## Background
Glaziers, façade fitters and glass shops lift panes by crane, then have to turn them and lay them flat by hand. We want a battery vacuum glass lifter that hangs from a crane and is turned and tilted by hand. We will sell it from a catalogue to glazing firms and hire companies. We are a steel fabrication shop with our own lathes and mills.

## Goals
- Carry 400 kg. The largest pane is 3.2 by 2.5 m and 20 mm thick; the smallest is 950 by 850 mm.
- Hold twice the rated load upright, with the pane centred.
- Turn endlessly, with a lock at every quarter turn at least, for panes gripped up to 50 mm off centre.
- Tilt from upright to flat and lock at both ends. Two people at the pane's edge may need 300 N each at most.
- A centred pane hangs within 5 degrees of plumb and lies within 2 degrees of level.
- Fifty lifts on one charge.
- If the power fails, hold the pane for 5 minutes and sound an alarm. One mistaken touch must not release it.

## Constraints
- Two separate vacuum circuits on 12 V. EN 13155 applies, and on building sites each circuit must hold twice the load alone.
- It hangs on a 2 t shackle. It weighs at most 90 kg, so that a 500 kg hoist takes it with the rated pane.
- At most 1,500 mm high, 950 mm wide and 350 mm deep when parked upright.
- Used outdoors in rain as well as in workshops.
- 200 a year, at a works cost of about €1,800 each.
- At most €6,000 in total for new moulds and patterns.

---

### Gripping 400 kg by friction
The rated pane weighs 3,924 N. Upright, only friction holds it, so that case sizes the pads. I take 0.5 for rubber on dry glass and -60 kPa, the level at which the pumps restart. A 300 mm pad seals on about 294 mm: 0.0679 m² × 60 kPa = 4.07 kN. Four pull 16.3 kN and resist 8.1 kN of sliding, 2.08 times the load. Three such pads give 1.56, and four of 250 mm about 1.4, so both lose.

The pads stand at 534 by 464 mm centres and spread over 834 by 764 mm, inside the smallest pane. Each has an NBR rubber with a thin lip, bonded to an A356 plate. Two S355 ears hang it on a 12 mm pin through its arm. It floats 10 mm against a spring and rocks 4 degrees, so all four lips find a bowed pane.

### Two circuits and a reserve
Each circuit takes two diagonally opposite pads, so if one fails the other still pulls about the pane's centre. One circuit alone resists 4.07 kN, only 1.04 times the load, and barely the load itself once the pane leans a few degrees. Twice the load per circuit takes eight pads: four on one circuit resist 8.1 kN, 2.08 times the load. On building sites, panes over 200 kg must get four more pads on plug-in arms, two to each circuit. The arms, their hose couplings and the price are still to be worked out.

Separate vacuum tanks would add mass, brackets and cost. Instead, the 50 × 50 × 3 mm frame tubes are welded airtight in two halves, each one side tube and one cross tube: 1,933 mm² × 760 mm = 1.47 L. Two gripped pads hold about 0.35 L, so the tank makes the reserve some five times larger, or three times with four pads. A check valve guards each pump, and the vent valves are shut without power.

### Where the tilt axis lies
The tilt pins cross the hub's axis, so a centred pane is in balance when flat. Pins 100 mm higher would leave 390 N·m to hold there. They lie 145 mm out from the pads' lips. Nearer would be better, but the arm's cheeks already pass 2 mm over the hub screws' heads.

Upright, the pane's centre is 152 mm from the pins: 3,924 N × 0.152 m = 596 N·m, and the frame adds about 25. At an edge 1.25 m away that is some 500 N, or 250 N for each of two people.

### A latch that a loaded pane cannot lose
I use two wear-steel hooks on a 20 mm shaft, which drop behind steps on the yoke's cheeks. The flanks are arcs about the shaft, so load cannot lift them. The force acts 131 mm from the tilt axis: 620 / 0.131 = 4.7 kN. One hook alone would bear it at 4,700 / 70 mm² = 67 MPa.

Friction then blocks the lever: 0.15 × 4,700 N × 80 / 115 mm is about 490 N at the grip. With a heavy pane, the crew must first take it and push it a quarter of a degree to its stop, which frees the hooks. A light pane blocks the lever less.

### The turning hub
The frame turns on a 42CrMo4 spindle in two 32008 taper roller bearings, 53 mm apart between middles. Upright, the rear one carries 3,924 × 104.5 / 53 = 7.7 kN, about a tenth of its static rating. The spindle is most stressed where it enters the yoke: 3,924 N × 126 mm / 5,360 mm³ = 92 MPa.

A pane 50 mm off centre gives 196 N·m. The lock plunger meets the index plate at 82 mm radius, so it takes 2.4 kN and bends at 2,400 N × 15 mm / 265 mm³ = 136 MPa. Eight holes give a lock every 45 degrees.

With the pane flat, about 4.4 kN hangs on the end cap's two M8 screws: 4,400 / 73 mm² = 60 MPa. They go in with thread locker.

### Arm, eye and lean
A tall pane passes behind the eye, so the eye cannot stand over the glass. Its plate keeps 34 mm off the pane, and its hole is 71 mm out from the pane's centre. At 890 mm above the hub the lean is at most 71 / 890, or 4.6 degrees. The lifter's own mass should bring it to about 3.3. The lower pads, pressed in by their 10 mm float, can lean the pane 1.2 more. An eye at 600 mm would save height but could lean 6.7 degrees by the same sum.

The eye stands 5 degrees off the mast's line, so the flat lock is at 95 degrees. The mast is 70 × 70 × 3 mm tube: 4.56 kN × 235 mm / 16,440 mm³, plus 6 MPa of direct pull, makes about 71 MPa.

### What the shop makes, and how
- **Arm, yoke and frame** are mostly S355 tube and laser-cut plate, welded and powder coated. This needs no tooling at 200 a year. Bush seats and dowel holes are reamed after welding.
- **Yoke cheeks, hooks and index plate** are laser-cut 450 HB wear steel, with milled steps and teeth and drilled lock holes.
- **Spindle, pins, plunger and bearing housing** are turned. The wearing journals are ground.
- **Pad plates**, 800 a year, are sand cast with 2 degrees of draft on the raised seat, then milled on face and seat. A die-casting die would break the tooling limit. The rubbers need one compression mould.
- **Boxes** are folded from 1.5 mm DC01, with lips on the two long walls only.
- **Bought**: bearings, seal, pumps, valves, fittings, battery, switches, displays and dial gauges.

### Nothing crosses a turning joint
Pumps, battery and controls ride on the frame in four boxes round it. A battery on the arm would need a slip ring. The 8 mm hoses loop over the pad arms with slack for the float. Cables enter by glands, and the lids close on foam.

Release needs both red buttons held: one gives the vent valves plus, the other minus. The buzzer has its own 9 V cell.

### Assembly and service
1. Weld frame, arm and yoke, leak-test the tanks, and coat all three.
2. Dowel the index plate, bolt on the bearing housing, fit the spindle and set the bearings with the nut.
3. Fit and fill the boxes, then key on the yoke and add the lock.
4. Pin on the pads, lay hoses and cables, and close the lids.
5. Slide the arm over the yoke, screw in the tilt pins, build in the latch and set the stop screws.

Each pad comes off with one clip and pin and its hose. Filters are reached from the glass side, and each tank drains with a hexagon key behind the lower pads.

### Check against the brief
- **400 kg at twice the load, upright**: not shown. On dry glass, centred, the sum gives 2.00 once the 0.6 kN that twice the load pulls off the pads at a lean of 4.6 degrees is taken away, with nothing in hand for the assumed friction or the pads' float. The pumps must restart at a deeper vacuum, or the pads grow. A pane 50 mm off centre has less. Wet glass is to be tested: at any friction under 0.5 four pads miss. Eight hold twice the load down to 7.8 / 32 = 0.244, but one circuit alone does not, so the site rating in rain must follow the test.
- **EN 13155, each circuit alone**: missed at 400 kg. On building sites the rating is 200 kg, with the same bare 2.00. At 400 kg one circuit alone has no reserve. Welds and tilt pins must still be worked out for the standard's strength tests at two and three times the load.
- **Smallest pane**: met when centred, pads spread 834 by 764 mm. Missed 50 mm off centre across its 850 mm side: only 43 mm is free there, so the pads must move in by 7 mm.
- **Turning and lock**: met, endless and every 45 degrees, with about 0.4 degrees of play each way.
- **Tilt and hand force**: locks at both ends, met. Hand force is met for the largest pane, at 250 N each, but missed for a thicker 400 kg pane only 2 m high, which takes over 300 N. A brake on the swing is missed: a pane let go between the locks swings flat. A damper between arm and yoke must brake that, but not the lift back. It meets up to 3,924 × 0.162 + 40 = 676 N·m, or 6.8 kN at 100 mm from the pins, and its size and seats are still to be worked out. The thicker pane must be turned long side up before it is tilted: at 25 mm and 3.2 m, with 15 N·m for the extra pads' 13 kg at 115 mm, it takes 3,924 × 0.1545 + 25 + 15 = 646 N·m, or 646 / 1.6 / 2 = 202 N. One of 2 by 2 m and 40 mm still takes (3,924 × 0.162 + 40) / 1.0 / 2 = 338 N, so it stays missed for two people. Whether a third may help is still to be asked of the buyer.
- **Plumb and level**: plumb is not shown: 3.3 degrees and 1.2 from the float make 4.5 of 5, on an estimated mass. It must be worked out from the weighed lifter, light panes included, and the float shortened if need be. Level is met with the rated pane, under 1 degree, and to be tested with the lightest panes, where the arm's own mass tips the lifter further.
- **Fifty lifts**: to be tested. Pumping takes 50 × 8 A × 15 s = 1.7 Ah of 12.
- **Power failure**: 5 minutes' hold and alarm to be tested. A flat battery also blanks the displays, and release then needs the charger. So a 40 mm dial gauge on each circuit shows the vacuum without power. It stands on the circuit's manifold and is read through a 44 mm hole in the centre plate, clear of the arm at every quarter turn.
- **Mistaken touch**: met by the two buttons.
- **Size**: met, 1,341 × 834 × 315 mm.
- **Mass**: the loads assume 65 kg. A rough tally comes nearer 75, still under 90. The extra pads, 4 × 3.2 = 13 kg without their arms, leave 2 kg for these and the damper. That is hardly enough, so frame or boxes must lose mass. To be weighed.
- **Shackle**: met, a 26 mm hole in 15 mm plate for its 16 mm pin. A bulky hook block needs a sling above it when a tall pane is upright.
- **Rain**: to be tested.
- **Cost and tooling**: not costed, which must be done against €1,800 and €6,000 before release. Tanks in the frame, laser-cut weldments and sand-cast pads serve them.

### Open points
The model below does not have these yet:
- **Needed before release**: extra pads, tilt damper, pads 7 mm further in, a deeper restart vacuum or larger pads, and a lighter frame or boxes.

design.py (build123d, millimetres) builds the pieces and their assembly, and ends with product, the parts list, where each made piece names the folder of its shop programs. Its other words: bodies: what moves as one, the first standing still; joins: how the copies of a body hold; joints: a tree, each at 0 in the pose drawn; stops: copies that meet at the end of a range; springs: their two ends; cables: drawn only; order: each copy with the way it comes from, and how far; show: about six seconds of the product at work; stands: false if it is held, hung or bolted down; mounted: what a wall, door or bench holds; carries: the load of its use; yearly: how many are made in a year; spec: the ratings, loads, sizes and flows of such a product; turn: leaves its place by turning; drives: what moves each axis; tools: tool points with their payload; tolerances: datums, sizes and fits that matter, by piece. Part 1 of 3:

FILE: design.py
"""Four-pad vacuum glass lifter, 400 kg: endless hand rotation, hand tilt from upright to flat, two 12 V vacuum circuits.

Sizes are given in the lifter's own frame: x to the right, y up from the hub, z out from the glass.
"""

import math
from collections import namedtuple

from build123d import *


HUB_HEIGHT = 405.6  # over the rail's ends, the lowest points
PAYLOAD_KG = 400

# Frame: two sealed halves of square tube, which are the vacuum tanks
TUBE, TUBE_WALL, TUBE_CORNER = 50, 3, 5
FRAME_W, FRAME_H = 424, 442
FRAME_BACK = 80
FRAME_MID, FRAME_FRONT = FRAME_BACK + TUBE / 2, FRAME_BACK + TUBE
SIDE_TUBE_X, CROSS_TUBE_Y = (FRAME_W - TUBE) / 2, (FRAME_H - TUBE) / 2
TUBE_CAP_T = 3
SIDE_TUBE_L, CROSS_TUBE_L = FRAME_H - 2 * TUBE_CAP_T, FRAME_W - 2 * TUBE
TANK_PORT_Y, DRAIN_Y, TANK_HOLE = 100, -192, 18
TANK_BOSS_D, TANK_BOSS_H = 22, 11
PLATE_T, PLATE_FRONT = 6, 108
PLATE_BACK = PLATE_FRONT - PLATE_T
JIG_HOLE, JIG_HOLE_AT = 9, (95, 83)
LUG_W, LUG_T, LUG_BACK, LUG_FRONT = 30, 4, 54, 150
LUG_SCREWS_Z, SIDE_LUG_Y, END_LUG_X = (68, 141), 58, 110  # a screw behind the tube and one in front of it, both driven from the hub's side

# Pad arms and rail
ARM_ANGLE, PAD_RADIUS = 41, 354
PAD_ARM_START, PAD_ARM_END = FRAME_W / 2 / math.cos(math.radians(ARM_ANGLE)), 458
EXTENSION_HOLE, EXTENSION_RADIUS = 13, 437
PAD_ARM_DRAIN, PAD_ARM_DRAIN_RADIUS = 6, 272  # lets rain out at the root of an arm that points up
RAIL_D, RAIL_WALL, RAIL_BEND, RAIL_Z = 25, 2, 60, 188  # it passes the mast with 27 mm of room for fingers, even at the upright stop
RAIL_SIDE, RAIL_TOP, RAIL_END, RAIL_KNEE = 385, 442, 395, 188
RAIL_DIAGONAL = RAIL_SIDE + RAIL_KNEE  # x + y along the slanted runs
RAIL_HALF = [(RAIL_DIAGONAL - RAIL_END, -RAIL_END), (RAIL_SIDE, -RAIL_KNEE), (RAIL_SIDE, RAIL_KNEE), (RAIL_DIAGONAL - RAIL_TOP, RAIL_TOP)]
RAIL_CORNERS = RAIL_HALF + [(-x, y) for x, y in reversed(RAIL_HALF)]
RAIL_VENT, RAIL_VENT_AT = 3, 25
STAY_W, STAY_T, STAY_H = 40, 6, RAIL_Z - RAIL_D / 2 - FRAME_FRONT
STAY_RADIUS = RAIL_DIAGONAL / (math.cos(math.radians(ARM_ANGLE)) + math.sin(math.radians(ARM_ANGLE)))

# Rotation: the spindle is fast in the yoke, the frame turns on it
INDEX_RADIUS, INDEX_COUNT, INDEX_HOLE = 82, 8, 15
INDEX_D, INDEX_T = 200, 10
INDEX_BACK = PLATE_BACK - INDEX_T
HUB_BOLT_RADIUS, HUB_BOLTS, HUB_DOWEL, DOWEL_PRESS, HUB_DOWEL_ANGLE = 52, 6, 8, 7.97, 30
BEARING_BORE, BEARING_OD, BEARING_W, CUP_W = 40, 68, 19, 14.5  # ISO 355 32008
JOURNAL, REAR_JOURNAL, CUP_SEAT, SEAT_PLAY = 40.02, 39.99, 67.96, 0.06  # m5, h6 under the cone that the nut sets, P7 and e7
FRONT_CUP_Z, REAR_CUP_Z = 88, 54  # the housing's shoulders
FRONT_CONE_Z, REAR_CONE_Z = FRONT_CUP_Z + BEARING_W, REAR_CUP_Z - BEARING_W
HOUSING_BACK, HOUSING_FRONT, HOUSING_D, HOUSING_PILOT, HOUSING_THROAT = 36, 118, 86, 82, 62
FLANGE_D, FLANGE_T = 126, 12
SEAL_BORE, SEAL_W = 50, 8  # DIN 3760 50 x 68 x 8
TAB_WASHER_T, HUB_NUT_T, HUB_NUT_PITCH, TAB_W, TAB_DEPTH = 1.25, 9, 1.5, 6, 2.5  # DIN 981 KM8 and DIN 5406 MB8
HUB_CAP_BACK, HUB_CAP_FLANGE, HUB_CAP_WALL, HUB_CAP_RADIUS, HUB_CAP_SCREWS, HUB_CAP_TAP = 19, 4, 2.5, 38.5, 3, 13
SPINDLE_BACK, SPINDLE_SEAT, SPINDLE_THREAD_END = 23, 38, 35.5
KEY_W, KEY_H, KEY_L, KEY_DEPTH, KEY_Z, KEYWAY_TOP = 10, 8, 32, 5, 150, 22.3  # DIN 6885 A
END_CAP_D, END_CAP_T, END_SCREW_X, END_SCREW_DEPTH = 48, 8, 10, 24

# Yoke
BOSS_D, BOSS_BACK, BOSS_FRONT = 60, 119, 181
SPINDLE_FRONT = BOSS_FRONT - 0.5
WEB_T, BACK_WEB_Z, FRONT_WEB_Z = 8, 124, 168
YOKE_INSIDE, YOKE_CHEEK_T = 94, 8
YOKE_BOTTOM, YOKE_WAIST, YOKE_TOP, YOKE_BACK = -68, 112, 140, 120
YOKE_FLOOR_T = 4
YOKE_DRAIN = 8  # the yoke is open at the top
YOKE_FACE = YOKE_INSIDE / 2 + YOKE_CHEEK_T

# Rotation lock
GUIDE_D, GUIDE_BACK, GUIDE_FRONT, GUIDE_FLANGE, GUIDE_FLANGE_T, GUIDE_SCREW_Y = 26, 112, 200, 50, 6, 19
GUIDE_SEAT, GUIDE_FLOOR, GUIDE_BORE = FRONT_WEB_Z + WEB_T, 193, 14
PLUNGER_D, PLUNGER_TIP, PLUNGER_SHOULDER, PLUNGER_END, PLUNGER_TRAVEL = GUIDE_BORE - 0.08, 93, 142, 214, 18
LOCK_SPRING = dict(wire=1.2, outer=13.2, active_coils=12, free_length=68, fitted_length=GUIDE_FLOOR - PLUNGER_SHOULDER)

# Tilt: u runs out from the glass and v up, both from the tilt axis.
# This crosses the hub's axis, so a flat pane is in balance, and lies as near to the glass as the plate allows
PIVOT_Y, PIVOT_Z, PIVOT_D = 0, 145, 20
TILT_RANGE = 95  # the eye stands 5 degrees off the mast's line, so this is where a hanging pane lies level
SECTOR_R, STEP_R, STEP_CORNER = 160, 147, 3.2  # the sector's rim, and the step at each end of it that the pawl drops onto
WINDOW_R, WINDOW_UV, CHEEK_TOE = 126, (46, -36), ((26, -68), (80, -96), (132, -60))
CHEEK_GAP, CHEEK_T, CHEEK_HALF, CHEEK_LEAN, CHEEK_KNEES = 2.5, 8, 27, 21, (165, 125)  # the arm's cheek runs straight from the pin to a knee on each edge
CHEEK_IN = YOKE_FACE + CHEEK_GAP
CHEEK_OUT = CHEEK_IN + CHEEK_T
CHEEK_JIG_HOLE, CHEEK_JIG_AT, PAWL_JIG_AT = 7.5, (122, 72), (-55, 8)
TILT_ENDS = [-0.25, TILT_RANGE + 0.6]  # each step holds one way and a stop the other, so a pane pushed to its stop leaves the pawls free
STOP_L, STOP_W, STOP_T, STOP_AT = 30, 16, 12, 82  # the flat stop, along the arm's cheek
STOP_BLOCK, STOP_BLOCK_L, STOP_SCREW_AT, STOP_SCREW_X = 20, 16, 105, YOKE_FACE + 9  # the upright stop is an M8 screw with a lock nut
STOP_SCREW_L, STOP_HEAD, STOP_NUT, STOP_SETTING = 25, 5.3, 6.8, 3
BUSH_D, BUSH_FLANGE_D, BUSH_FLANGE_T, PRESS = 25, 33, 1.8, 0.06
PIVOT_JOURNAL = PIVOT_D - 0.1  # half of the play is left once the bush is pressed in
THRUST_T, PIN_COLLAR_D, PIN_COLLAR_T, PIN_FLATS, PIN_HEAD_T = 1.5, 32, 3, 24, 16
PIN_THREAD, PIN_PITCH, PIN_THREAD_L, PIN_RELIEF = 14, 1.5, 16, (11.7, 3)
PIN_BLOCK, PIN_BLOCK_T = (FRONT_WEB_Z - BACK_WEB_Z - WEB_T - 1, 36), 15  # inside the yoke, between its webs
SIDE_PLAY = CHEEK_GAP - BUSH_FLANGE_T
PIN_SHOULDER = CHEEK_OUT + THRUST_T + SIDE_PLAY

# Tilt latch: two hooks, whose flanks are arcs about their shaft so that the load cannot lift them.
# Friction holds them in under a heavy pane until hands have taken it and pushed it to the stop
LATCH_U, LATCH_V, LATCH_D, LATCH_SWING = 120, 168, PIVOT_D, 13
LATCH_SHOULDER, LATCH_THREAD, LATCH_FLATS, LATCH_THREAD_L = CHEEK_OUT + 5, 12, 9, 18  # the lever clears the cheek's weld
HOOK_IN, HOOK_OUT, HOOK_PLAY, PAWL_T, PAWL_EYE, PAWL_PIN, PAWL_HUMP = 80, 100, 0.1, 10, 36, 5, (52, 32)
PAWL_X, PAWL_PIN_ANGLE = YOKE_FACE - PAWL_T / 2, -60  # the cross pins are driven from below and in front, and can be driven through
LEVER_T, LEVER_L, LEVER_LEAN, LEVER_HUB, LEVER_W, GRIP_D, GRIP_L, GRIP_PEG, PEG_L = 6, 115, 11, 26, 20, 18, 36, 10, 4
CRANK_L, ANCHOR_UV, SPRING_PLANE = 26, (140, 262), CHEEK_OUT + 20
POST_GROOVE, POST_THREAD_L = 4, 6

# Lifting arm
MAST, MAST_WALL, MAST_BACK, MAST_BOTTOM = 70, 3, 230, 205
MAST_Z = MAST_BACK + MAST / 2
FOOT_W, FOOT_T, FOOT_SHOULDER, FOOT_TOP = 154, 5, 290, 322
FOOT_FLOOR_T, FOOT_DRAIN_PITCH = 3, 46
SLEEVE, SLEEVE_WALL, SLEEVE_BOTTOM = 80, 4.5, 678
MAST_TOP, SLEEVE_Z = SLEEVE_BOTTOM + 45, MAST_BACK - SLEEVE_WALL + SLEEVE / 2  # the mast is welded lying against the sleeve's back wall
HEAD_W, HEAD_H, HEAD_WALL, HEAD_BOTTOM, HEAD_BACK, HEAD_FRONT = 90, 120, 4, 815, 187, 312
HEAD_Y = HEAD_BOTTOM + HEAD_H / 2
HEAD_CAP_T, HEAD_PLATE_T, HEAD_VENT = 3, 8, 8
HEAD_LAND = 3  # left free round each end plate for its fillet
EYE_T, EYE_D, EYE_Y, EYE_Z, EYE_RIM = 15, 26, 890, 64, 27  # for a 2 t shackle; it stays 34 off a pane, of which pad float and tilt play can use 28

# Pads: x along the pad's arm, y across it toward the port
PAD_D, PAD_BARE_D, PAD_PLATE_D = 300, 234, 260
PAD_FACE, PAD_SKIN, PAD_RIB_TIP = 10, 4, 3
PAD_WEB, PAD_BACK, PAD_RIM_W, PAD_SEAT = 18, 23, 9, 34
PAD_BLOCK = (72, 136)
PAD_PORT_Y, PAD_SCREEN_RECESS = 86, 22
EAR_T, EAR_BEND, EAR_IN, EAR_TOE, EAR_W, EAR_TIP = 6, 10, TUBE / 2 + 0.4, 68, 68, 18
EAR_SCREW, EAR_SCREW_DEPTH = (20, 56), 18  # the ears are set to the arm in their screw holes
PAD_PIN_D, PAD_PIN_L, PAD_PIN_HOLE_AT, PAD_FLOAT, PAD_ROCK = 12, 75, 69.5, 10, 4  # ISO 2341 B
PAD_PIN_HOLE, PAD_WASHER_T, PAD_SPRING_ROOM, SPRING_POCKET, SPRING_SEAT_D, SPRING_SEAT_T = 12.2, 2.5, 33, 4, 40, 4
STOP_ROD, STOP_ROD_TIP, STOP_HOLE, STOP_HOLE_FLOOR = 12, 27, 23, 16  # the rod in its hole ends the pad's rocking
PAD_SPRING = dict(wire=3, outer=30, active_coils=5, free_length=57, fitted_length=FRAME_BACK - SPRING_SEAT_T - PAD_SEAT + SPRING_POCKET)

# Ports to ISO 228: major diameter and pitch
G14, G18 = (13.16, 1.337), (9.73, 0.907)
PORT_CORE = {G14: 11.8, G18: 8.8}
HOSE, SENSE_HOSE = 8, 4
ELBOW_RISE, ELBOW_REACH, FITTING_H = 15.5, 23.5, 21
MANIFOLD_W, MANIFOLD_L, MANIFOLD_T, MANIFOLD_X, MANIFOLD_Y = 40, 110, 30, 132, 30
MANIFOLD_MID = PLATE_BACK - MANIFOLD_T / 2
MANIFOLD_PORTS, MANIFOLD_STUDS, MANIFOLD_BORE, MANIFOLD_BORE_L = (40, 8, -24), ((-13, 24), (13, -8)), 8.5, 95
PORT_DEPTH, PORT_TAP, STUD_HOLE = 21, 9.5, 8
FILTER_L = 52
DIAL_D, DIAL_RISE, DIAL_BACK, DIAL_FRONT, DIAL_HOLE = 40, 25, 9.5, 16.5, 44  # the gauge on each manifold is read through the centre plate

# Boxes: x and y from the middle of the back, z from its outer face
Case = namedtuple("Case", "w h depth x y")
SHEET, FOLD, LIP, CORNER_GAP, BOX_BACK = 1.5, 1.5, 18, 0.2, 52
LID_T, GASKET_T, GASKET_SET, LID_SCREW_EDGE, LID_SCREW_END = 2, 4, 2.5, 10, 27  # the lid seats on clinch standoffs, which set the squeeze
PUMP_BOX_W = 112
PUMP_CASE = {s: Case(PUMP_BOX_W, 196, 108, s * (FRAME_W / 2 + LUG_T + PUMP_BOX_W / 2), 0) for s in (1, -1)}
BATTERY_CASE = Case(284, 142, 116, 0, FRAME_H / 2 + LUG_T + 71)
CONTROL_CASE = BATTERY_CASE._replace(depth=126, y=-BATTERY_CASE.y)
ENTRY_Z = LUG_SCREWS_Z[0] - BOX_BACK
DRAIN_HOLE, DRAIN_EDGE = 4, 9  # in each corner of the back, which never faces the sky
CLINCH_HOLE, STANDOFF_HOLE, GLAND_HOLE, GROMMET_HOLE, BUTTON_HOLE = {4: 5.4, 6: 8.7}, {3: 4.2, 4: 7.1}, {12: 12.3, 16: 16.3}, 18, 22.3
RATING_PLATES, RATING_T, RATING_Y = {-1: (60, 88), 1: (62, 60)}, 0.8, 6
RELEASE_PLATE, RELEASE_PLATE_AT = (44, 24), (118, -22)

# In a side box, x outward
PUMP_AT, PUMP_FEET, PUMP_PORT, BUFFER_H = (8, 12), (20, 36), (14, -4, 66), 15
PUMP_HEAD_END, PUMP_MOTOR_END, PUMP_AXIS = -54, 66, 30
CHECK_VALVE_L = 40
VALVE_W, VALVE_L, VALVE_H, VALVE_COIL_H, VALVE_SCREW_X = 36, 30, 52, 42, 12
VALVE_AT, VALVE_P, VALVE_A, VALVE_R = (-28, -72), 38, 29, 16
PUMP_GLAND_X, PUMP_BLOCK_AT = 20, (20, -58)
BLOCK_L, BLOCK_W, BLOCK_H = 44, 20, 22

# In the upper box
BATTERY_L, BATTERY_W, BATTERY_H, BATTERY_X, BATTERY_TAB = 151, 98, 95, -15, (60, 30)
BATTERY_PAD_T, BATTERY_PAD_SET, BATTERY_ROOM = 8, 5.5, 1
BATTERY_VENT, BATTERY_VENT_AT = 6, (-122, 50)
STRAP_W, STRAP_T, STRAP_BEND, STRAP_FOOT, STRAP_TAB, STRAP_SCREW_X = 40, 2, 2, 24, 22, 91
BATTERY_BLOCK_AT, FUSE_AT, FUSE_HOLE = (104, 10), (82, 84), 12.3
BATTERY_GLAND_AT, CHARGE_AT = (40, 72), (-48, 92)

# In the control box
PANEL_ROW, BUTTON_ROW, BUTTON_PITCH = 23, -36, 78
GAUGE_X, GAUGE_CUTOUT, DISPLAY_X, DISPLAY_CUTOUT, SWITCH_X = -101, (45, 26), (-53, -6), 36, 76
BUTTON_DEPTH, DISPLAY_DEPTH, GAUGE_DEPTH = 42, 32, 22
BUZZER_AT, HOLDER_AT = (36, 72), (-22, 66)
CELL = (26.5, 17.5, 48.5)  # IEC 6LR61 at its largest
HOLDER_THREAD, HOLDER_FLANGE, HOLDER_FLANGE_T, HOLDER_NECK, HOLDER_DEPTH, HOLDER_NUT_T = (40, 1.5), 48, 3, 8, 44, 6
CELL_SEAT = HOLDER_FLANGE_T + HOLDER_NECK - CELL[2]
POWER_X, SENSE_X = 70, 35
BOARD_L, BOARD_W, BOARD_T, BOARD_Y, BOARD_Z = 236, 80, 1.6, -12, 10
BOARD_HOLES = [(x, y) for x in (-112, -38, 38, 112) for y in (-34, 34)]
POWER_ROW, POWER_PITCH, SIGNAL_PITCH = 30, 5.08, 2.5
POWER_SOCKETS = {"J1": (0, 2), "J2": (POWER_X, 4), "J3": (-POWER_X, 4)}  # x and poles
SIGNAL_SOCKETS = {"J4": (-46, -22, 4), "J5": (-64, -22, 4), "J6": (46, -22, 4), "J7": (-84, -22, 4), "J8": (66, -22, 4), "J9": (86, -22, 2), "J10": (-104, -18, 2),
                  "J11": (104, 18, 2), "J12": (104, -18, 2)}  # x, y and poles

CLEAR, SLACK_M6 = {3: 3.4, 4: 4.5, 5: 5.5, 6: 6.6, 8: 9}, 7  # screw holes; the wider one lies across bends or welds
BASE, TOP = (Align.CENTER, Align.CENTER, Align.MIN), (Align.CENTER, Align.CENTER, Align.MAX)
RIGHT, LEFT, UP, DOWN, OUT, BACK = (Vector(v) for v in ((1, 0, 0), (-1, 0, 0), (0, 1, 0), (0, -1, 0), (0, 0, 1), (0, 0, -1)))
SIDES = (1, -1)


def on(point, z_dir=OUT, x_dir=None):
    """The place at a point whose z points along z_dir."""
    return Location(Plane(point, x_dir=x_dir or (RIGHT if abs(Vector(z_dir).X) < 0.5 else OUT), z_dir=z_dir))


def polar(radius, angle):
    return radius * math.cos(math.radians(angle)), radius * math.sin(math.radians(angle))


def half_section(*points, rounds=()):
    """The half section of a round piece through (radius, z) points; rounds: (point, radius) of its fillets."""
    with BuildSketch(Plane.XZ) as section:
        Polygon(*points, align=None)
        for point, radius in rounds:
            fillet(section.vertices().sort_by_distance((*point, 0))[0], radius)
    return section.sketch


def outline(*corners):
    """A plate's outline through (x, y, corner radius) points."""
    with BuildSketch() as plate:
        Polygon(*[c[:2] for c in corners], align=None)
        for x, y, radius in corners:
            if radius:
                fillet(plate.vertices().sort_by_distance((x, y, 0))[0], radius)
    return plate.sketch


def tube_section(w, h, wall, corner):
    with BuildSketch() as section:
        RectangleRounded(w, h, corner)
        RectangleRounded(w - 2 * wall, h - 2 * wall, corner - wall, mode=Mode.SUBTRACT)
    return section.sketch


def hexagon(flats, z=0):
    with BuildSketch(Plane.XY.offset(z)) as section:
        RegularPolygon(flats / 2, 6, major_radius=False)
    return section.sketch


# ---------------------------------------------------------------- frame

def side_tube_holes(side):
    """Point and outward normal of the tank port, the drain and the hole into the cross tube."""
    return [*[((0, TUBE / 2, y), (0, 1, 0)) for y in (TANK_PORT_Y, DRAIN_Y)], ((-side * TUBE / 2, 0, -side * CROSS_TUBE_Y), (-side, 0, 0))]


def make_side_tube(side):
    with BuildPart() as tube:
        extrude(tube_section(TUBE, TUBE, TUBE_WALL, TUBE_CORNER), SIDE_TUBE_L / 2, both=True)
        with Locations(*[on(*hole) for hole in side_tube_holes(side)]):
            Hole(TANK_HOLE / 2, 2 * TUBE_WALL)
    return tube.part


def make_cross_tube():
    with BuildPart() as tube:
        extrude(tube_section(TUBE, TUBE, TUBE_WALL, TUBE_CORNER), CROSS_TUBE_L / 2, both=True)
    return tube.part


def make_tube_cap():
    with BuildPart() as cap:
        with BuildSketch():
            RectangleRounded(TUBE - 2, TUBE - 2, TUBE_CORNER - 1)
        extrude(amount=TUBE_CAP_T)
    return cap.part


def make_tank_boss():
    r, pilot = TANK_BOSS_D / 2, TANK_HOLE / 2 - 0.1
    with BuildPart() as boss:
        revolve(half_section((0, -TUBE_WALL), (pilot - 0.5, -TUBE_WALL), (pilot, 0.5 - TUBE_WALL), (pilot, 0), (r, 0), (r, TANK_BOSS_H - 0.5), (r - 0.5, TANK_BOSS_H), (0, TANK_BOSS_H)), Axis.Z)
        Hole(G14[0] / 2)  # G1/4
    return boss.part


def hub_holes(index_hole, dowel_hole):
    """The pilot, bolt, dowel and lock holes that centre plate and index plate share."""
    with BuildSketch() as holes:
        Circle(HOUSING_PILOT / 2 + 0.15)
        with PolarLocations(HUB_BOLT_RADIUS, HUB_BOLTS):
            Circle(CLEAR[8] / 2)
        with PolarLocations(HUB_BOLT_RADIUS, 2, start_angle=HUB_DOWEL_ANGLE):
            Circle(dowel_hole / 2)
        with PolarLocations(INDEX_RADIUS, INDEX_COUNT):
            Circle(index_hole / 2)
    return holes.sketch


def make_centre_plate():
    with BuildPart() as plate:
        with BuildSketch():
            RectangleRounded(FRAME_W - 2 * TUBE - 0.4, FRAME_H - 2 * TUBE - 0.4, 3)
            add(hub_holes(INDEX_HOLE + 1, HUB_DOWEL), mode=Mode.SUBTRACT)
            with Locations(*[(s * JIG_HOLE_AT[0], JIG_HOLE_AT[1]) for s in SIDES]):
                Circle(JIG_HOLE / 2, mode=Mode.SUBTRACT)
            with Locations(*[(s * MANIFOLD_X, MANIFOLD_Y + MANIFOLD_L / 2 + DIAL_RISE) for s in SIDES]):
                Circle(DIAL_HOLE / 2, mode=Mode.SUBTRACT)
        extrude(amount=PLATE_T)
    return plate.part


def make_pad_arm():
    with BuildPart() as arm:
        extrude(Pos(0, 0, PAD_ARM_END) * tube_section(TUBE, TUBE, TUBE_WALL, TUBE_CORNER), PAD_ARM_START - PAD_ARM_END - TUBE)
        split(bisect_by=Plane.XY.offset(PAD_ARM_START).rotated((0, -ARM_ANGLE, 0)))
        with Locations(on((0, 0, PAD_RADIUS), RIGHT)):
            Hole(PAD_PIN_HOLE / 2)
        with Locations(on((0, 0, EXTENSION_RADIUS), UP)):
            Hole(EXTENSION_HOLE / 2)
        with Locations(on((-TUBE / 2, 0, PAD_ARM_DRAIN_RADIUS), LEFT)):
            Hole(PAD_ARM_DRAIN / 2, 2 * TUBE_WALL)
    return arm.part


def make_spring_seat():
    rim, spigot, rod, tip = SPRING_SEAT_D / 2, PAD_SPRING["outer"] / 2 - PAD_SPRING["wire"] - 1.5, STOP_ROD / 2, FRAME_BACK - STOP_ROD_TIP
    with BuildPart() as seat:
        revolve(half_section((0, 0), (rim, 0), (rim, SPRING_SEAT_T), (spigot, SPRING_SEAT_T), (spigot, 10), (rod, 18), (rod, tip - 0.5), (rod - 0.5, tip), (0, tip)), Axis.Z)
    return seat.part


def make_rail():
    with BuildPart() as rail:
        with BuildLine() as path:
            FilletPolyline(*RAIL_CORNERS, radius=RAIL_BEND)
        start = Plane(RAIL_CORNERS[0], z_dir=Vector(RAIL_CORNERS[1]) - Vector(RAIL_CORNERS[0]))
        with BuildSketch(start):
            Circle(RAIL_D / 2)
            Circle(RAIL_D / 2 - RAIL_WALL, mode=Mode.SUBTRACT)
        sweep(path=path.line)
        with Locations(start.origin + start.z_dir * RAIL_VENT_AT):
            Cylinder(RAIL_VENT / 2, RAIL_D, align=TOP, mode=Mode.SUBTRACT)
    return rail.part


def make_rail_cap():
    with BuildPart() as cap:
        Cylinder(RAIL_D / 2 - 0.5, TUBE_CAP_T, align=BASE)
    return cap.part


def make_rail_stay():
    with BuildPart() as stay:
        with BuildSketch():
            Rectangle(STAY_W, STAY_H, align=(Align.CENTER, Align.MIN))
        extrude(amount=STAY_T / 2, both=True)
    return stay.part


def make_box_lug():
    with BuildPart() as lug:
        with BuildSketch():
            with Locations(((LUG_BACK + LUG_FRONT) / 2, 0)):
                RectangleRounded(LUG_FRONT - LUG_BACK, LUG_W, 5)
        extrude(amount=LUG_T)
        with Locations(*[(z, 0) for z in LUG_SCREWS_Z]):
            Hole(SLACK_M6 / 2)
    return lug.part


# ---------------------------------------------------------------- hub

def make_index_plate():
    with BuildPart() as plate:
        with BuildSketch():
            Circle(INDEX_D / 2)
            add(hub_holes(INDEX_HOLE, DOWEL_PRESS), mode=Mode.SUBTRACT)
        extrude(amount=INDEX_T)
    return plate.part


def make_bearing_housing():
    seat, body, pilot, rim, flange = CUP_SEAT / 2, HOUSING_D / 2, HOUSING_PILOT / 2, FLANGE_D / 2, INDEX_BACK - FLANGE_T
    with BuildPart() as housing:
        revolve(half_section(
            (seat + 0.6, HOUSING_BACK), (body - 0.5, HOUSING_BACK), (body, HOUSING_BACK + 0.5), (body, flange), (rim - 1, flange), (rim, flange + 1),
            (rim, INDEX_BACK - 1), (rim - 1, INDEX_BACK), (pilot, INDEX_BACK), (pilot, HOUSING_FRONT - 1), (pilot - 1, HOUSING_FRONT),
            (seat + 0.5, HOUSING_FRONT), (seat, HOUSING_FRONT - 1.2), (seat, FRONT_CUP_Z), (HOUSING_THROAT / 2, FRONT_CUP_Z),
            (HOUSING_THROAT / 2, REAR_CUP_Z), (seat, REAR_CUP_Z), (seat, HOUSING_BACK + 1), rounds=[((body, flange), 2)]), Axis.Z)
        with Locations((0, 0, INDEX_BACK)), PolarLocations(HUB_BOLT_RADIUS, HUB_BOLTS):
            Hole(4, FLANGE_T)  # M8
        with Locations((0, 0, HOUSING_BACK)), PolarLocations(HUB_CAP_RADIUS, HUB_CAP_SCREWS, start_angle=90):
            Cylinder(2, HUB_CAP_TAP, align=BASE, mode=Mode.SUBTRACT)  # M4
    return housing.part


def make_spindle():
    r, seat, collar, relief = BEARING_BORE / 2, (SPINDLE_SEAT - SEAT_PLAY) / 2, SEAL_BORE / 2, BEARING_BORE / 2 - 1.2
    with BuildPart() as spindle:
        revolve(half_section(
            (0, SPINDLE_BACK), (relief, SPINDLE_BACK), (r, SPINDLE_BACK + 1.2), (r, SPINDLE_THREAD_END), (relief, SPINDLE_THREAD_END), (relief, SPINDLE_THREAD_END + 3),
            (r - 0.3, SPINDLE_THREAD_END + 3), (REAR_JOURNAL / 2, SPINDLE_THREAD_END + 4), (REAR_JOURNAL / 2, FRONT_CUP_Z - 4), (JOURNAL / 2, FRONT_CUP_Z - 2), (JOURNAL / 2, FRONT_CONE_Z),
            (collar, FRONT_CONE_Z), (collar, BOSS_BACK - 1.5), (collar - 0.6, BOSS_BACK), (seat, BOSS_BACK),
            (seat, SPINDLE_FRONT - 1), (seat - 1, SPINDLE_FRONT), (0, SPINDLE_FRONT), rounds=[((JOURNAL / 2, FRONT_CONE_Z), 0.8), ((seat, BOSS_BACK), 1)]), Axis.Z)
        with BuildSketch(Plane((0, SPINDLE_SEAT / 2 - KEY_DEPTH, KEY_Z), x_dir=OUT, z_dir=UP)):
            SlotOverall(KEY_L, KEY_W)
        with BuildSketch(Plane((0, r - TAB_DEPTH, SPINDLE_BACK), x_dir=OUT, z_dir=UP)):  # for the washer's tab
            SlotCenterToCenter(2 * (SPINDLE_THREAD_END - SPINDLE_BACK), TAB_W)
        extrude(amount=2 * KEY_DEPTH, mode=Mode.SUBTRACT)
        with Locations(*[(s * END_SCREW_X, 0, SPINDLE_FRONT) for s in SIDES]):
            Hole(4, END_SCREW_DEPTH)  # M8
    return spindle.part


def make_hub_cap():
    pilot, room, flange = BEARING_OD / 2 - 0.1, BEARING_OD / 2 - 2.2, HOUSING_BACK - HUB_CAP_FLANGE
    with BuildPart() as cap:
        revolve(half_section(
            (0, HUB_CAP_BACK), (pilot - 1, HUB_CAP_BACK), (pilot, HUB_CAP_BACK + 1), (pilot, flange), (HOUSING_D / 2, flange), (HOUSING_D / 2, HOUSING_BACK), (pilot, HOUSING_BACK),
            (pilot, HOUSING_BACK + 2), (pilot - 0.5, HOUSING_BACK + HUB_CAP_WALL), (room, HOUSING_BACK + HUB_CAP_WALL), (room, HUB_CAP_BACK + HUB_CAP_WALL), (0, HUB_CAP_BACK + HUB_CAP_WALL)), Axis.Z)
        with PolarLocations(HUB_CAP_RADIUS, HUB_CAP_SCREWS, start_angle=90):
            Hole(CLEAR[4] / 2)
    return cap.part


def make_end_cap():
    with BuildPart() as cap:
        Cylinder(END_CAP_D / 2, END_CAP_T, align=BASE)
        chamfer(cap.faces().sort_by(Axis.Z)[-1].edges(), 1)
        with Locations(*[(s * END_SCREW_X, 0) for s in SIDES]):
            Hole(CLEAR[8] / 2)
    return cap.part


# ---------------------------------------------------------------- yoke and rotation lock

def web_outline(top):
    with BuildSketch() as web:
        with Locations((0, YOKE_BOTTOM + YOKE_FLOOR_T)):
            Rectangle(YOKE_INSIDE, top - YOKE_BOTTOM - YOKE_FLOOR_T, align=(Align.CENTER, Align.MIN))
        Circle(BOSS_D / 2 + 0.15, mode=Mode.SUBTRACT)
        with Locations((0, INDEX_RADIUS)):
            Circle(GUIDE_D / 2 + 0.15, mode=Mode.SUBTRACT)
    return web.sketch


def make_back_web():
    with BuildPart() as web:
        extrude(web_outline(YOKE_WAIST), WEB_T)
    return web.part


def make_front_web():
    with BuildPart() as web:
        extrude(web_outline(YOKE_TOP), WEB_T)
        with Locations(*[(0, INDEX_RADIUS + s * GUIDE_SCREW_Y) for s in SIDES]):
            Hole(2.5)  # M5
    return web.part


def make_yoke_floor():
    with BuildPart() as floor:
        Box(YOKE_INSIDE, FRONT_WEB_Z + WEB_T - BACK_WEB_Z, YOKE_FLOOR_T, align=BASE)
        Hole(YOKE_DRAIN / 2)
    return floor.part


def make_yoke_boss():
    with BuildPart() as boss:
        Cylinder(BOSS_D / 2, BOSS_FRONT - BOSS_BACK, align=BASE)
        chamfer(boss.edges().filter_by(GeomType.CIRCLE), 0.5)
        Hole(SPINDLE_SEAT / 2)
        chamfer(boss.edges().filter_by(GeomType.CIRCLE).group_by(SortBy.RADIUS)[0], 1.2)
        Box(KEYWAY_TOP, KEY_W, BOSS_FRONT - BOSS_BACK, align=(Align.MIN, Align.CENTER, Align.MIN), mode=Mode.SUBTRACT)
    return boss.part


def flank(reach, radius, tilt=0):
    """The point at a reach from the latch shaft and a radius from the tilt axis, with the arm tilted."""
    span = math.hypot(LATCH_U, LATCH_V)
    lead = math.acos((span ** 2 + radius ** 2 - reach ** 2) / (2 * span * radius))
    return Vector(polar(radius, math.degrees(math.atan2(LATCH_V, LATCH_U) + lead) - tilt))


def along_cheek(length, ahead, tilt=0):
    """A place along the arm's cheek and ahead of its middle line, with the arm tilted; its x points ahead."""
    return Rot(0, 0, -CHEEK_LEAN - tilt) * Pos(ahead, length)


def sector_steps(stock=0):
    """Reach, root and crest of the step that holds the pane upright, and of the one that holds it flat."""
    return [(reach, flank(reach, STEP_R, tilt), flank(reach, SECTOR_R, tilt)) for reach, tilt in ((HOOK_IN - HOOK_PLAY + stock, 0), (HOOK_OUT + HOOK_PLAY - stock, TILT_RANGE))]


def yoke_cheek_outline(stock=0):
    """The cheek with its latch sector; stock is left on the two steps for the mill."""
    back = YOKE_BACK - PIVOT_Z
    (near, near_root, near_crest), (far, far_root, far_crest) = sector_steps(stock)
    nape, heel, chin = Vector(back, math.sqrt(STEP_R ** 2 - back ** 2)), Vector(back, YOKE_BOTTOM - PIVOT_Y), Vector(CHEEK_TOE[-1]).normalized() * STEP_R
    with BuildSketch() as window:
        Circle(WINDOW_R)
        with Locations(WINDOW_UV):
            Rectangle(2 * WINDOW_R, 2 * WINDOW_R, align=Align.MIN, mode=Mode.INTERSECT)
        fillet(window.vertices(), 12)
    with BuildSketch() as cheek:
        with BuildLine():
            Polyline(nape, heel, *CHEEK_TOE[:-1], chin)
            RadiusArc(chin, far_root, -STEP_R)
            RadiusArc(far_root, far_crest, far)
            RadiusArc(far_crest, near_crest, -SECTOR_R)
            RadiusArc(near_crest, near_root, -near)
            RadiusArc(near_root, nape, -STEP_R)
        make_face()
        for corners, radius in (((near_root, far_root), STEP_CORNER), ((near_crest, far_crest), 1), ((nape, heel, chin), 5), (CHEEK_TOE[:-1], 12)):
            fillet([cheek.vertices().sort_by_distance(Vector(corner))[0] for corner in corners], radius)
        add(window.sketch, mode=Mode.SUBTRACT)
    return cheek.sketch


def make_yoke_cheek():
    with BuildPart() as cheek:
        extrude(yoke_cheek_outline(), YOKE_CHEEK_T, dir=OUT)
        Hole(PIVOT_D / 2)
        with Locations(CHEEK_JIG_AT):
            Hole(CHEEK_JIG_HOLE / 2)
    return cheek.part


def make_pin_block():
    with BuildPart() as block:
        with BuildSketch():
            with Locations(((BACK_WEB_Z + WEB_T + FRONT_WEB_Z) / 2 - PIVOT_Z, 0)):
                RectangleRounded(*PIN_BLOCK, 2)
        extrude(amount=PIN_BLOCK_T)
        Hole(PIN_THREAD / 2)  # M14 x 1.5
    return block.part


def make_tilt_stop():
    with BuildPart() as stop:
        with BuildSketch():
            RectangleRounded(STOP_W, STOP_L, 2)
        extrude(amount=STOP_T)
    return stop.part


def make_stop_block():
    with BuildPart() as block:
        Box(STOP_BLOCK, STOP_BLOCK, STOP_BLOCK_L, align=TOP)
        with Locations((STOP_SCREW_X - YOKE_FACE - STOP_BLOCK / 2, 0)):
            Hole(4)  # M8
    return block.part


def make_lock_guide():
    body, rim, top = GUIDE_D / 2, GUIDE_FLANGE / 2, GUIDE_SEAT + GUIDE_FLANGE_T
    with BuildPart() as guide:
        revolve(half_section(
            (GUIDE_BORE / 2 + 0.5, GUIDE_BACK), (body - 1, GUIDE_BACK), (body, GUIDE_BACK + 1), (body, GUIDE_SEAT), (rim, GUIDE_SEAT), (rim, top - 0.5), (rim - 0.5, top),
            (body - 1, top), (body - 1, GUIDE_FRONT - 1), (body - 2, GUIDE_FRONT), (4.25, GUIDE_FRONT), (4.25, GUIDE_FLOOR), (GUIDE_BORE / 2, GUIDE_FLOOR), (GUIDE_BORE / 2, GUIDE_BACK + 0.5)), Axis.Z)
        with Locations(*[(0, s * GUIDE_SCREW_Y, top) for s in SIDES]):
            Hole(CLEAR[5] / 2)
    return guide.part


def make_lock_plunger():
    r, stop = PLUNGER_D / 2, GUIDE_FLOOR - PLUNGER_TRAVEL
    with BuildPart() as plunger:
        revolve(half_section(
            (0, PLUNGER_TIP), (r - 1, PLUNGER_TIP), (r, PLUNGER_TIP + 2), (r, PLUNGER_SHOULDER), (5, PLUNGER_SHOULDER), (5, stop), (4, stop),
            (4, PLUNGER_END - 0.8), (3.2, PLUNGER_END), (0, PLUNGER_END), rounds=[((5, PLUNGER_SHOULDER), 0.5)]), Axis.Z)  # M8 at the end
    return plunger.part


def make_spring(sizes):
    with BuildPart() as spring:
        Cylinder(sizes["outer"] / 2, sizes["fitted_length"], align=BASE)
        Hole(sizes["outer"] / 2 - sizes["wire"])
    return spring.part


# ---------------------------------------------------------------- lifting arm and tilt latch

def make_arm_cheek():
    back, front, top = MAST_BACK - PIVOT_Z, MAST_BACK + MAST - PIVOT_Z, FOOT_SHOULDER - PIVOT_Y - 4
    heel, toe, shin, calf = (tuple(along_cheek(length, s * CHEEK_HALF).position)[:2] for length, s in ((0, -1), (0, 1), (CHEEK_KNEES[1], 1), (CHEEK_KNEES[0], -1)))
    with BuildPart() as cheek:
        with BuildSketch():
            add(outline((*heel, 0), (*toe, 0), (*shin, 60), (front, LATCH_V - 22, 25), (front, top, 0), (back, top, 0), (back, MAST_BOTTOM - PIVOT_Y, 0), (*calf, 60)))
            Circle(CHEEK_HALF)
        extrude(amount=CHEEK_T)
        with Locations((0, 0), (LATCH_U, LATCH_V)):
            Hole(BUSH_D / 2)
        with Locations(ANCHOR_UV):
            Hole(3)  # M6
    return cheek.part


def make_foot_plate():
    half, shoulder, top = FOOT_W / 2, FOOT_SHOULDER - MAST_BOTTOM, FOOT_TOP - MAST_BOTTOM
    with BuildPart() as plate:
        extrude(outline((-half, 0, 3), (half, 0, 3), (half, shoulder, 8), (MAST / 2 - 5, top, 8), (5 - MAST / 2, top, 8), (-half, shoulder, 8)), FOOT_T)
    return plate.part


def make_foot_floor():
    with BuildPart() as floor:
        Box(2 * CHEEK_IN, MAST, FOOT_FLOOR_T, align=BASE)
        with GridLocations(FOOT_DRAIN_PITCH, 1, 3, 1):
            Hole(HEAD_VENT / 2)  # they vent and drain the mast and the open pocket on each side of it
    return floor.part


def make_mast():
    with BuildPart() as mast:
        extrude(tube_section(MAST, MAST, MAST_WALL, 2 * MAST_WALL), MAST_TOP - MAST_BOTTOM - FOOT_FLOOR_T)
    return mast.part


def make_sleeve():
    with BuildPart() as sleeve:
        extrude(tube_section(SLEEVE, SLEEVE, SLEEVE_WALL, 2 * SLEEVE_WALL), HEAD_BOTTOM - SLEEVE_BOTTOM)
    return sleeve.part


def make_head_beam():
    with BuildPart() as beam:
        extrude(tube_section(HEAD_W, HEAD_H, HEAD_WALL, 2 * HEAD_WALL), HEAD_FRONT - HEAD_BACK)
        with Locations(on((0, -HEAD_H / 2, MAST_Z - HEAD_BACK), DOWN)):
            Hole(HEAD_VENT / 2, 2 * HEAD_WALL)
    return beam.part


def make_head_plate(thickness):
    with BuildPart() as plate:
        with BuildSketch():
            RectangleRounded(HEAD_W - 2 * HEAD_LAND, HEAD_H - 2 * HEAD_LAND, 2 * HEAD_WALL - HEAD_LAND)
        extrude(amount=thickness)
    return plate.part


def make_eye_plate():
    root, tip = HEAD_BACK - HEAD_PLATE_T, EYE_Z - EYE_RIM
    with BuildPart() as eye:
        extrude(outline((root, HEAD_BOTTOM + 10 - EYE_Y, 0), (root, EYE_RIM, 0), (tip, EYE_RIM, EYE_RIM - 1), (tip, -EYE_RIM, EYE_RIM - 1), (EYE_Z + 20, -EYE_RIM, 30)), EYE_T / 2, both=True)
        with Locations((EYE_Z, 0)):
            Hole(EYE_D / 2)
    return eye.part


def tilt_pin_blank():
    """A shoulder bolt as turned: it slips through bush and cheek from outside, and is drawn up against the pin block."""
    seat, r, thread, neck, rim = YOKE_INSIDE / 2, PIVOT_JOURNAL / 2, PIN_THREAD / 2, PIN_RELIEF[0] / 2, PIN_COLLAR_D / 2
    tip, top = seat - PIN_THREAD_L, PIN_SHOULDER + PIN_HEAD_T
    with BuildPart() as pin:
        revolve(half_section(
            (0, tip), (thread - 1.2, tip), (thread, tip + 1.2), (thread, seat - PIN_RELIEF[1]), (neck, seat - PIN_RELIEF[1]), (neck, seat), (r - 0.4, seat), (r, seat + 1),
            (r, PIN_SHOULDER), (rim, PIN_SHOULDER), (rim, top - 2.5), (PIN_FLATS / 2 - 0.5, top), (0, top)), Axis.Z)
    return pin.part


def make_tilt_pin():
    with BuildPart() as pin:
        add(tilt_pin_blank())
        with BuildSketch(Plane.XY.offset(PIN_SHOULDER + PIN_COLLAR_T)):
            Circle(PIN_COLLAR_D)
            add(hexagon(PIN_FLATS), mode=Mode.SUBTRACT)
        extrude(amount=PIN_HEAD_T, mode=Mode.SUBTRACT)
    return pin.part


def make_cheek_bush():
    """The flange is bevelled, to lead the fork over the yoke."""
    r, seat, rim = PIVOT_D / 2, (BUSH_D + PRESS) / 2, BUSH_FLANGE_D / 2
    with BuildPart() as bush:
        revolve(half_section(
            (r + 0.4, -BUSH_FLANGE_T), (rim - 2, -BUSH_FLANGE_T), (rim, 1.2 - BUSH_FLANGE_T), (rim, 0), (seat, 0), (seat, CHEEK_T - 1), (seat - 0.3, CHEEK_T - 0.2),
            (r + 0.3, CHEEK_T - 0.2), (r, CHEEK_T - 0.5), (r, 0.4 - BUSH_FLANGE_T)), Axis.Z)
    return bush.part


def pawl_pin_at(z):
    return on((0, 0, z), polar(1, PAWL_PIN_ANGLE), OUT)


def make_latch_shaft():
    r, thread, end = PIVOT_JOURNAL / 2, LATCH_THREAD / 2, LATCH_SHOULDER + LATCH_THREAD_L
    with BuildPart() as shaft:
        revolve(half_section((0, 0), (r, 0), (r, LATCH_SHOULDER - 0.6), (r - 0.6, LATCH_SHOULDER), (thread, LATCH_SHOULDER), (thread, end - 1), (thread - 1, end), (0, end)), Axis.Z)
        with Locations(*[(0, s * (LATCH_FLATS / 2 + 2), LATCH_SHOULDER) for s in SIDES]):
            Box(LATCH_D, 4, LATCH_THREAD_L, align=BASE, mode=Mode.SUBTRACT)  # flats for lever and crank
        with Locations(pawl_pin_at(PAWL_X)):
            Hole(PAWL_PIN / 2)
        mirror(about=Plane.XY)
    return shaft.part


def pawl_outline(stock=0):
    """The hook about its shaft; stock is left on the tooth for the mill. Lifted, its hump meets the arm's foot."""
    shaft, inner, outer, floor = Vector(LATCH_U, LATCH_V), HOOK_IN - stock, HOOK_OUT + stock, STEP_R - stock
    throat, inner_tip, outer_tip, brow = (flank(reach, radius) - shaft for reach, radius in ((inner, SECTOR_R + 7), (inner, floor), (outer, floor), (outer, SECTOR_R + 16)))
    hump = [Vector(-reach, MAST_BOTTOM - PIVOT_Y - LATCH_V).rotate(Axis.Z, LATCH_SWING) for reach in PAWL_HUMP]
    with BuildSketch() as pawl:
        with BuildLine():
            Polyline(brow, *hump, (0, PAWL_EYE / 2 - 2), (0, 4 - PAWL_EYE / 2), throat)
            RadiusArc(throat, inner_tip, -inner)
            RadiusArc(inner_tip, outer_tip, -floor)
            RadiusArc(outer_tip, brow, outer)
        make_face()
        for corners, radius in (((throat, inner_tip, outer_tip), STEP_CORNER + 0.1), ((brow, *hump), 6)):
            fillet([pawl.vertices().sort_by_distance(corner)[0] for corner in corners], radius)
        Circle(PAWL_EYE / 2)
    return pawl.sketch


def make_pawl():
    with BuildPart() as pawl:
        extrude(pawl_outline(), PAWL_T / 2, both=True)
        Hole(LATCH_D / 2)
        with Locations(pawl_pin_at(0)):
            Hole(PAWL_PIN / 2)
        with Locations(PAWL_JIG_AT):
            Hole(CHEEK_JIG_HOLE / 2)
    return pawl.part


def shaft_eye():
    """The hole that fits the latch shaft's flats."""
    with BuildSketch() as eye:
        Circle(LATCH_THREAD / 2 + 0.2)
        Rectangle(LATCH_D, LATCH_FLATS + 0.3, mode=Mode.INTERSECT)
    return eye.sketch


def make_latch_lever():
    with BuildPart() as lever:
        with BuildSketch():
            Circle(LEVER_HUB / 2)
            SlotCenterPoint(polar(LEVER_L / 2, 90 + LEVER_LEAN), polar(LEVER_L, 90 + LEVER_LEAN), LEVER_W)
            with Locations(polar(LEVER_L, 90 + LEVER_LEAN)):
                Circle(GRIP_PEG / 2, mode=Mode.SUBTRACT)
            add(shaft_eye(), mode=Mode.SUBTRACT)
        extrude(amount=LEVER_T)
    return lever.part


def make_latch_grip():
    r, peg = GRIP_D / 2, GRIP_PEG / 2 - 0.15
    with BuildPart() as grip:
        revolve(half_section((0, -PEG_L), (peg - 0.3, -PEG_L), (peg, 0.6 - PEG_L), (peg, 0), (r, 0), (r, GRIP_L), (0, GRIP_L), rounds=[((r, GRIP_L), 3)]), Axis.Z)
    return grip.part


def make_latch_crank():
    with BuildPart() as crank:
        with BuildSketch():
            with Locations((CRANK_L / 2, 0)):
                SlotCenterToCenter(CRANK_L, LEVER_HUB - 4)
            add(shaft_eye(), mode=Mode.SUBTRACT)
        extrude(amount=LEVER_T)
        with Locations((CRANK_L, 0)):
            Hole(3)  # M6
    return crank.part


# ---------------------------------------------------------------- pads

def pad_block(grow=0):
    """The raised seat of ears, spring and port."""
    with BuildSketch() as block:
        RectangleRounded(PAD_BLOCK[0] + 2 * grow, PAD_BLOCK[1] + 2 * grow, 10 + grow)
        with Locations((0, PAD_PORT_Y / 2)):
            SlotCenterToCenter(PAD_PORT_Y, 28 + 2 * grow, rotation=90)
        fillet([v for v in block.vertices() if abs(v.Y - PAD_BLOCK[1] / 2 - grow) < 0.01 and abs(v.X) < 15 + grow], 8 - grow)
    return block.sketch


def pad_casting(stock=0):
    """The plate as cast; stock is left on the face and on the seat."""
    rim, bare, inner = PAD_PLATE_D / 2, PAD_BARE_D / 2, PAD_BARE_D / 2 - PAD_RIM_W
    with BuildPart() as plate:
        revolve(half_section((0, PAD_FACE - stock), (rim + stock / 20, PAD_FACE - stock), (rim - 0.4, PAD_WEB), (bare + 0.3, PAD_WEB), (bare, PAD_BACK), (inner + 2, PAD_BACK), (inner, PAD_WEB), (0, PAD_WEB),
                             rounds=[((bare + 0.3, PAD_WEB), 3), ((inner, PAD_WEB), 3), ((inner + 2, PAD_BACK), 2), ((rim - 0.4, PAD_WEB), 2)]), Axis.Z)
        extrude(Pos(0, 0, PAD_WEB) * pad_block(), PAD_SEAT + stock - PAD_WEB, taper=2)
        fillet(min(plate.faces().filter_by(Plane.XY).filter_by(lambda f: abs(f.center().Z - PAD_WEB) < 0.01), key=lambda f: f.outer_wire().length).inner_wires()[0].edges(), 3)
    return plate.part


def make_pad_plate():
    with BuildPart() as plate:
        add(pad_casting())
        with Locations((0, 0, PAD_SEAT)):
            CounterBoreHole(STOP_HOLE / 2, PAD_SPRING_ROOM / 2, SPRING_POCKET, PAD_SEAT - STOP_HOLE_FLOOR)
            with GridLocations(2 * EAR_SCREW[0], 2 * EAR_SCREW[1], 2, 2):
                Hole(4, EAR_SCREW_DEPTH)  # M8
            with Locations((0, PAD_PORT_Y)):
                Hole(G14[0] / 2)  # G1/4
    return plate.part


def make_pad_rubber():
    r, skin = PAD_D / 2, PAD_FACE - PAD_SKIN
    with BuildPart() as rubber:
        revolve(half_section((0, skin), (r - 16, skin), (r - 3, 0), (r, 0), (r - 1, 6), (r - 12, PAD_BACK), (PAD_BARE_D / 2, PAD_BACK), (PAD_BARE_D / 2 - 1, PAD_FACE + 1), (0, PAD_FACE + 1),
                             rounds=[((r - 16, skin), 10), ((r - 1, 6), 10), ((r - 12, PAD_BACK), 10)]), Axis.Z)
        add(pad_casting(), mode=Mode.SUBTRACT)
        with BuildSketch(Plane.XY.offset(skin)):  # friction ribs; the air leaves between them
            with PolarLocations(42, 6):
                SlotOverall(48, 12)
            with PolarLocations(98, 12, start_angle=15):
                SlotOverall(50, 14)
        extrude(amount=PAD_RIB_TIP - skin)
        with Locations((0, PAD_PORT_Y)):
            Hole(PAD_SCREEN_RECESS / 2)
    return rubber.part


def make_pad_ear():
    rise, knee = FRAME_MID - PAD_SEAT, EAR_BEND + EAR_T
    with BuildPart() as ear:
        extrude(Plane.YZ * outline((EAR_IN, 0, knee), (EAR_TOE, 0, 0), (EAR_TOE, EAR_T, 0), (EAR_IN + EAR_T, EAR_T, EAR_BEND), (EAR_IN + EAR_T, rise + EAR_TIP, 0), (EAR_IN, rise + EAR_TIP, 0)), EAR_W / 2, both=True)
        extrude(Plane.XZ * ear_outline(0), -EAR_TOE, mode=Mode.INTERSECT)
        with GridLocations(2 * EAR_SCREW[0], 1, 2, 1), Locations((0, EAR_SCREW[1])):
            Hole(CLEAR[8] / 2)
    return ear.part


def ear_outline(bottom):
    """The ear seen along its pin, from a given height over the pad's seat."""
    rise, half = FRAME_MID - PAD_SEAT, EAR_W / 2
    with BuildSketch() as ear:
        add(outline((-half, bottom, 0), (half, bottom, 0), (half, 26, 10), (EAR_TIP - 2, rise + EAR_TIP, 14), (2 - EAR_TIP, rise + EAR_TIP, 14), (-half, 26, 10)))
        with Locations((0, rise - PAD_FLOAT / 2)):
            SlotCenterToCenter(PAD_FLOAT - 0.3, PAD_PIN_D + 0.3, rotation=90, mode=Mode.SUBTRACT)
    return ear.sketch

def make_manifold():
    with BuildPart() as block:
        Box(MANIFOLD_W, MANIFOLD_L, MANIFOLD_T)
        with Locations(on((0, -MANIFOLD_L / 2, 0), DOWN)):
            Hole(MANIFOLD_BORE / 2, MANIFOLD_BORE_L)
            CounterBoreHole(PORT_CORE[G14] / 2, G14[0] / 2, PORT_TAP, PORT_DEPTH)  # G1/4 from the filter
        for y, port in zip(MANIFOLD_PORTS, (G14, G14, G18)):  # two pads and the vacuum switch
            with Locations(on((0, y, -MANIFOLD_T / 2), BACK)):
                CounterBoreHole(PORT_CORE[port] / 2, port[0] / 2, PORT_TAP, PORT_DEPTH)
        with Locations(on((0, MANIFOLD_L / 2, 0), UP)):  # the dial gauge
            CounterBoreHole(PORT_CORE[G18] / 2, G18[0] / 2, PORT_TAP, PORT_DEPTH)
        with Locations(*MANIFOLD_STUDS):
            Hole(STUD_HOLE / 2)
    return block.part


# ---------------------------------------------------------------- boxes

def lid_screws(case):
    """Where the lid screws stand on the two long lips: four on a side box, six on a long one."""
    if case.w > case.h:
        return [(a * (case.w / 2 - LID_SCREW_END), b * (case.h / 2 - LID_SCREW_EDGE)) for a in (-1, 0, 1) for b in SIDES]
    return [(a * (case.w / 2 - LID_SCREW_EDGE), b * (case.h / 2 - LID_SCREW_END)) for a in SIDES for b in SIDES]


def outward(case, x, y, z):
    """The outward normal of the box's face at a point."""
    if z in (0, case.depth):
        return OUT if z else BACK
    return RIGHT * math.copysign(1, x) if abs(x) == case.w / 2 else UP * math.copysign(1, y)


def pump_feet(side):
    return [(side * PUMP_AT[0] + a * PUMP_FEET[0], PUMP_AT[1] + b * PUMP_FEET[1]) for a in SIDES for b in SIDES]


def valve_screws(side):
    return [(side * VALVE_AT[0] + a * VALVE_SCREW_X, VALVE_AT[1] + 4) for a in SIDES]


def lug_holes(*places):
    return [(x, y, z - BOX_BACK, CLINCH_HOLE[6]) for x, y in places for z in LUG_SCREWS_Z]


def drain_holes(case):
    return [(a * (case.w / 2 - DRAIN_EDGE), b * (case.h / 2 - DRAIN_EDGE), 0, DRAIN_HOLE) for a in SIDES for b in SIDES]


def pump_box_holes(side):
    """The pump's exhaust leaves, and the venting air enters, by the drain holes."""
    case = PUMP_CASE[side]
    return [*lug_holes(*[(-side * case.w / 2, s * SIDE_LUG_Y) for s in SIDES]), *drain_holes(case),
            (side * VALVE_AT[0], -case.h / 2, SHEET + VALVE_A, GROMMET_HOLE), (side * PUMP_GLAND_X, -case.h / 2, ENTRY_Z, GLAND_HOLE[16]),
            *[(x, y, 0, CLEAR[4]) for x, y in pump_feet(side) + valve_screws(side)], (side * PUMP_BLOCK_AT[0], PUMP_BLOCK_AT[1], 0, CLINCH_HOLE[4])]


def battery_box_holes():
    case = BATTERY_CASE
    return [*lug_holes(*[(s * END_LUG_X, -case.h / 2) for s in SIDES]), *[(BATTERY_X + s * STRAP_SCREW_X, 0, 0, CLINCH_HOLE[6]) for s in SIDES],
            *[(s * BATTERY_VENT_AT[0], s * BATTERY_VENT_AT[1], 0, BATTERY_VENT) for s in SIDES],  # for the charging gas
            (*BATTERY_BLOCK_AT, 0, CLINCH_HOLE[4]), (case.w / 2, *BATTERY_GLAND_AT, GLAND_HOLE[16]), (-case.w / 2, *CHARGE_AT, BUTTON_HOLE), (FUSE_AT[0], case.h / 2, FUSE_AT[1], FUSE_HOLE)]


def control_box_holes():
    case = CONTROL_CASE
    return [*lug_holes(*[(s * END_LUG_X, case.h / 2) for s in SIDES]), *drain_holes(case), *[(x, case.h / 2, ENTRY_Z, GLAND_HOLE[16]) for x, _ in POWER_SOCKETS.values()],
            *[(s * SENSE_X, case.h / 2, ENTRY_Z, GLAND_HOLE[12]) for s in SIDES], (case.w / 2, *BUZZER_AT, BUTTON_HOLE), (case.w / 2, *HOLDER_AT, HOLDER_THREAD[0] + 0.3),
            *[(x, y + BOARD_Y, 0, STANDOFF_HOLE[3]) for x, y in BOARD_HOLES]]


def box_walls(case):
    """Turn, distance from the middle, half width and lip of each wall; the two long walls carry the lips."""
    walls = [(turn, case.w / 2, case.h / 2) for turn in (0, 180)] + [(turn, case.h / 2, case.w / 2) for turn in (90, 270)]
    return sorted([(turn, reach, half, LIP if half > reach else 0) for turn, reach, half in walls], key=lambda wall: wall[2])


def box_wall(reach, half, lip, depth):
    """One wall of a box, facing +x, with the bend at its foot."""
    bend, inner = FOLD + SHEET, reach - SHEET
    top = [(reach, depth, bend), (reach - lip, depth, 0), (reach - lip, depth - SHEET, 0), (inner, depth - SHEET, FOLD)] if lip else [(reach, depth, 0), (inner, depth, 0)]
    with BuildPart() as wall:
        extrude(Plane.XZ * outline((reach - bend - 1, 0, 0), (reach, 0, bend), (reach, 2 * bend, 0), (inner, 2 * bend, 0), (inner, SHEET, FOLD), (reach - bend - 1, SHEET, 0)), half - bend - CORNER_GAP, both=True)
        extrude(Plane.XZ * outline((reach, bend, 0), *top, (inner, bend, 0)), half - SHEET - CORNER_GAP, both=True)
    return wall.part


def make_box(case, holes):
    with BuildPart() as box:
        Box(case.w - 2 * (FOLD + SHEET + CORNER_GAP), case.h - 2 * (FOLD + SHEET + CORNER_GAP), SHEET, align=BASE)
        for turn, *wall in box_walls(case):
            add(box_wall(*wall, case.depth), rotation=(0, 0, turn))
        for x, y, z, d in holes + [(x, y, case.depth, STANDOFF_HOLE[4]) for x, y in lid_screws(case)]:
            with Locations(on((x, y, z), outward(case, x, y, z))):
                Hole(d / 2, SHEET)
    return box.part


def make_pump_box(side):
    return make_box(PUMP_CASE[side], pump_box_holes(side))


def make_battery_box():
    return make_box(BATTERY_CASE, battery_box_holes())


def make_control_box():
    return make_box(CONTROL_CASE, control_box_holes())


def make_lid(case):
    with BuildPart() as lid:
        with BuildSketch():
            RectangleRounded(case.w, case.h, 3)
        extrude(amount=LID_T)
        with Locations(*lid_screws(case)):
            Hole(CLEAR[4] / 2)
    return lid.part


BUTTONS_AT = [(-BUTTON_PITCH, BUTTON_ROW), (0, BUTTON_ROW), (BUTTON_PITCH, BUTTON_ROW), (SWITCH_X, PANEL_ROW)]  # release, grip, release, main switch


def make_control_lid():
    with BuildPart() as lid:
        add(make_lid(CONTROL_CASE))
        with BuildSketch():
            with Locations(*BUTTONS_AT):
                Circle(BUTTON_HOLE / 2)
            with Locations(*[(x, PANEL_ROW) for x in DISPLAY_X]):
                Rectangle(DISPLAY_CUTOUT, DISPLAY_CUTOUT)
            with Locations((GAUGE_X, PANEL_ROW - 3)):
                Rectangle(*GAUGE_CUTOUT)
        extrude(amount=LID_T, mode=Mode.SUBTRACT)
    return lid.part
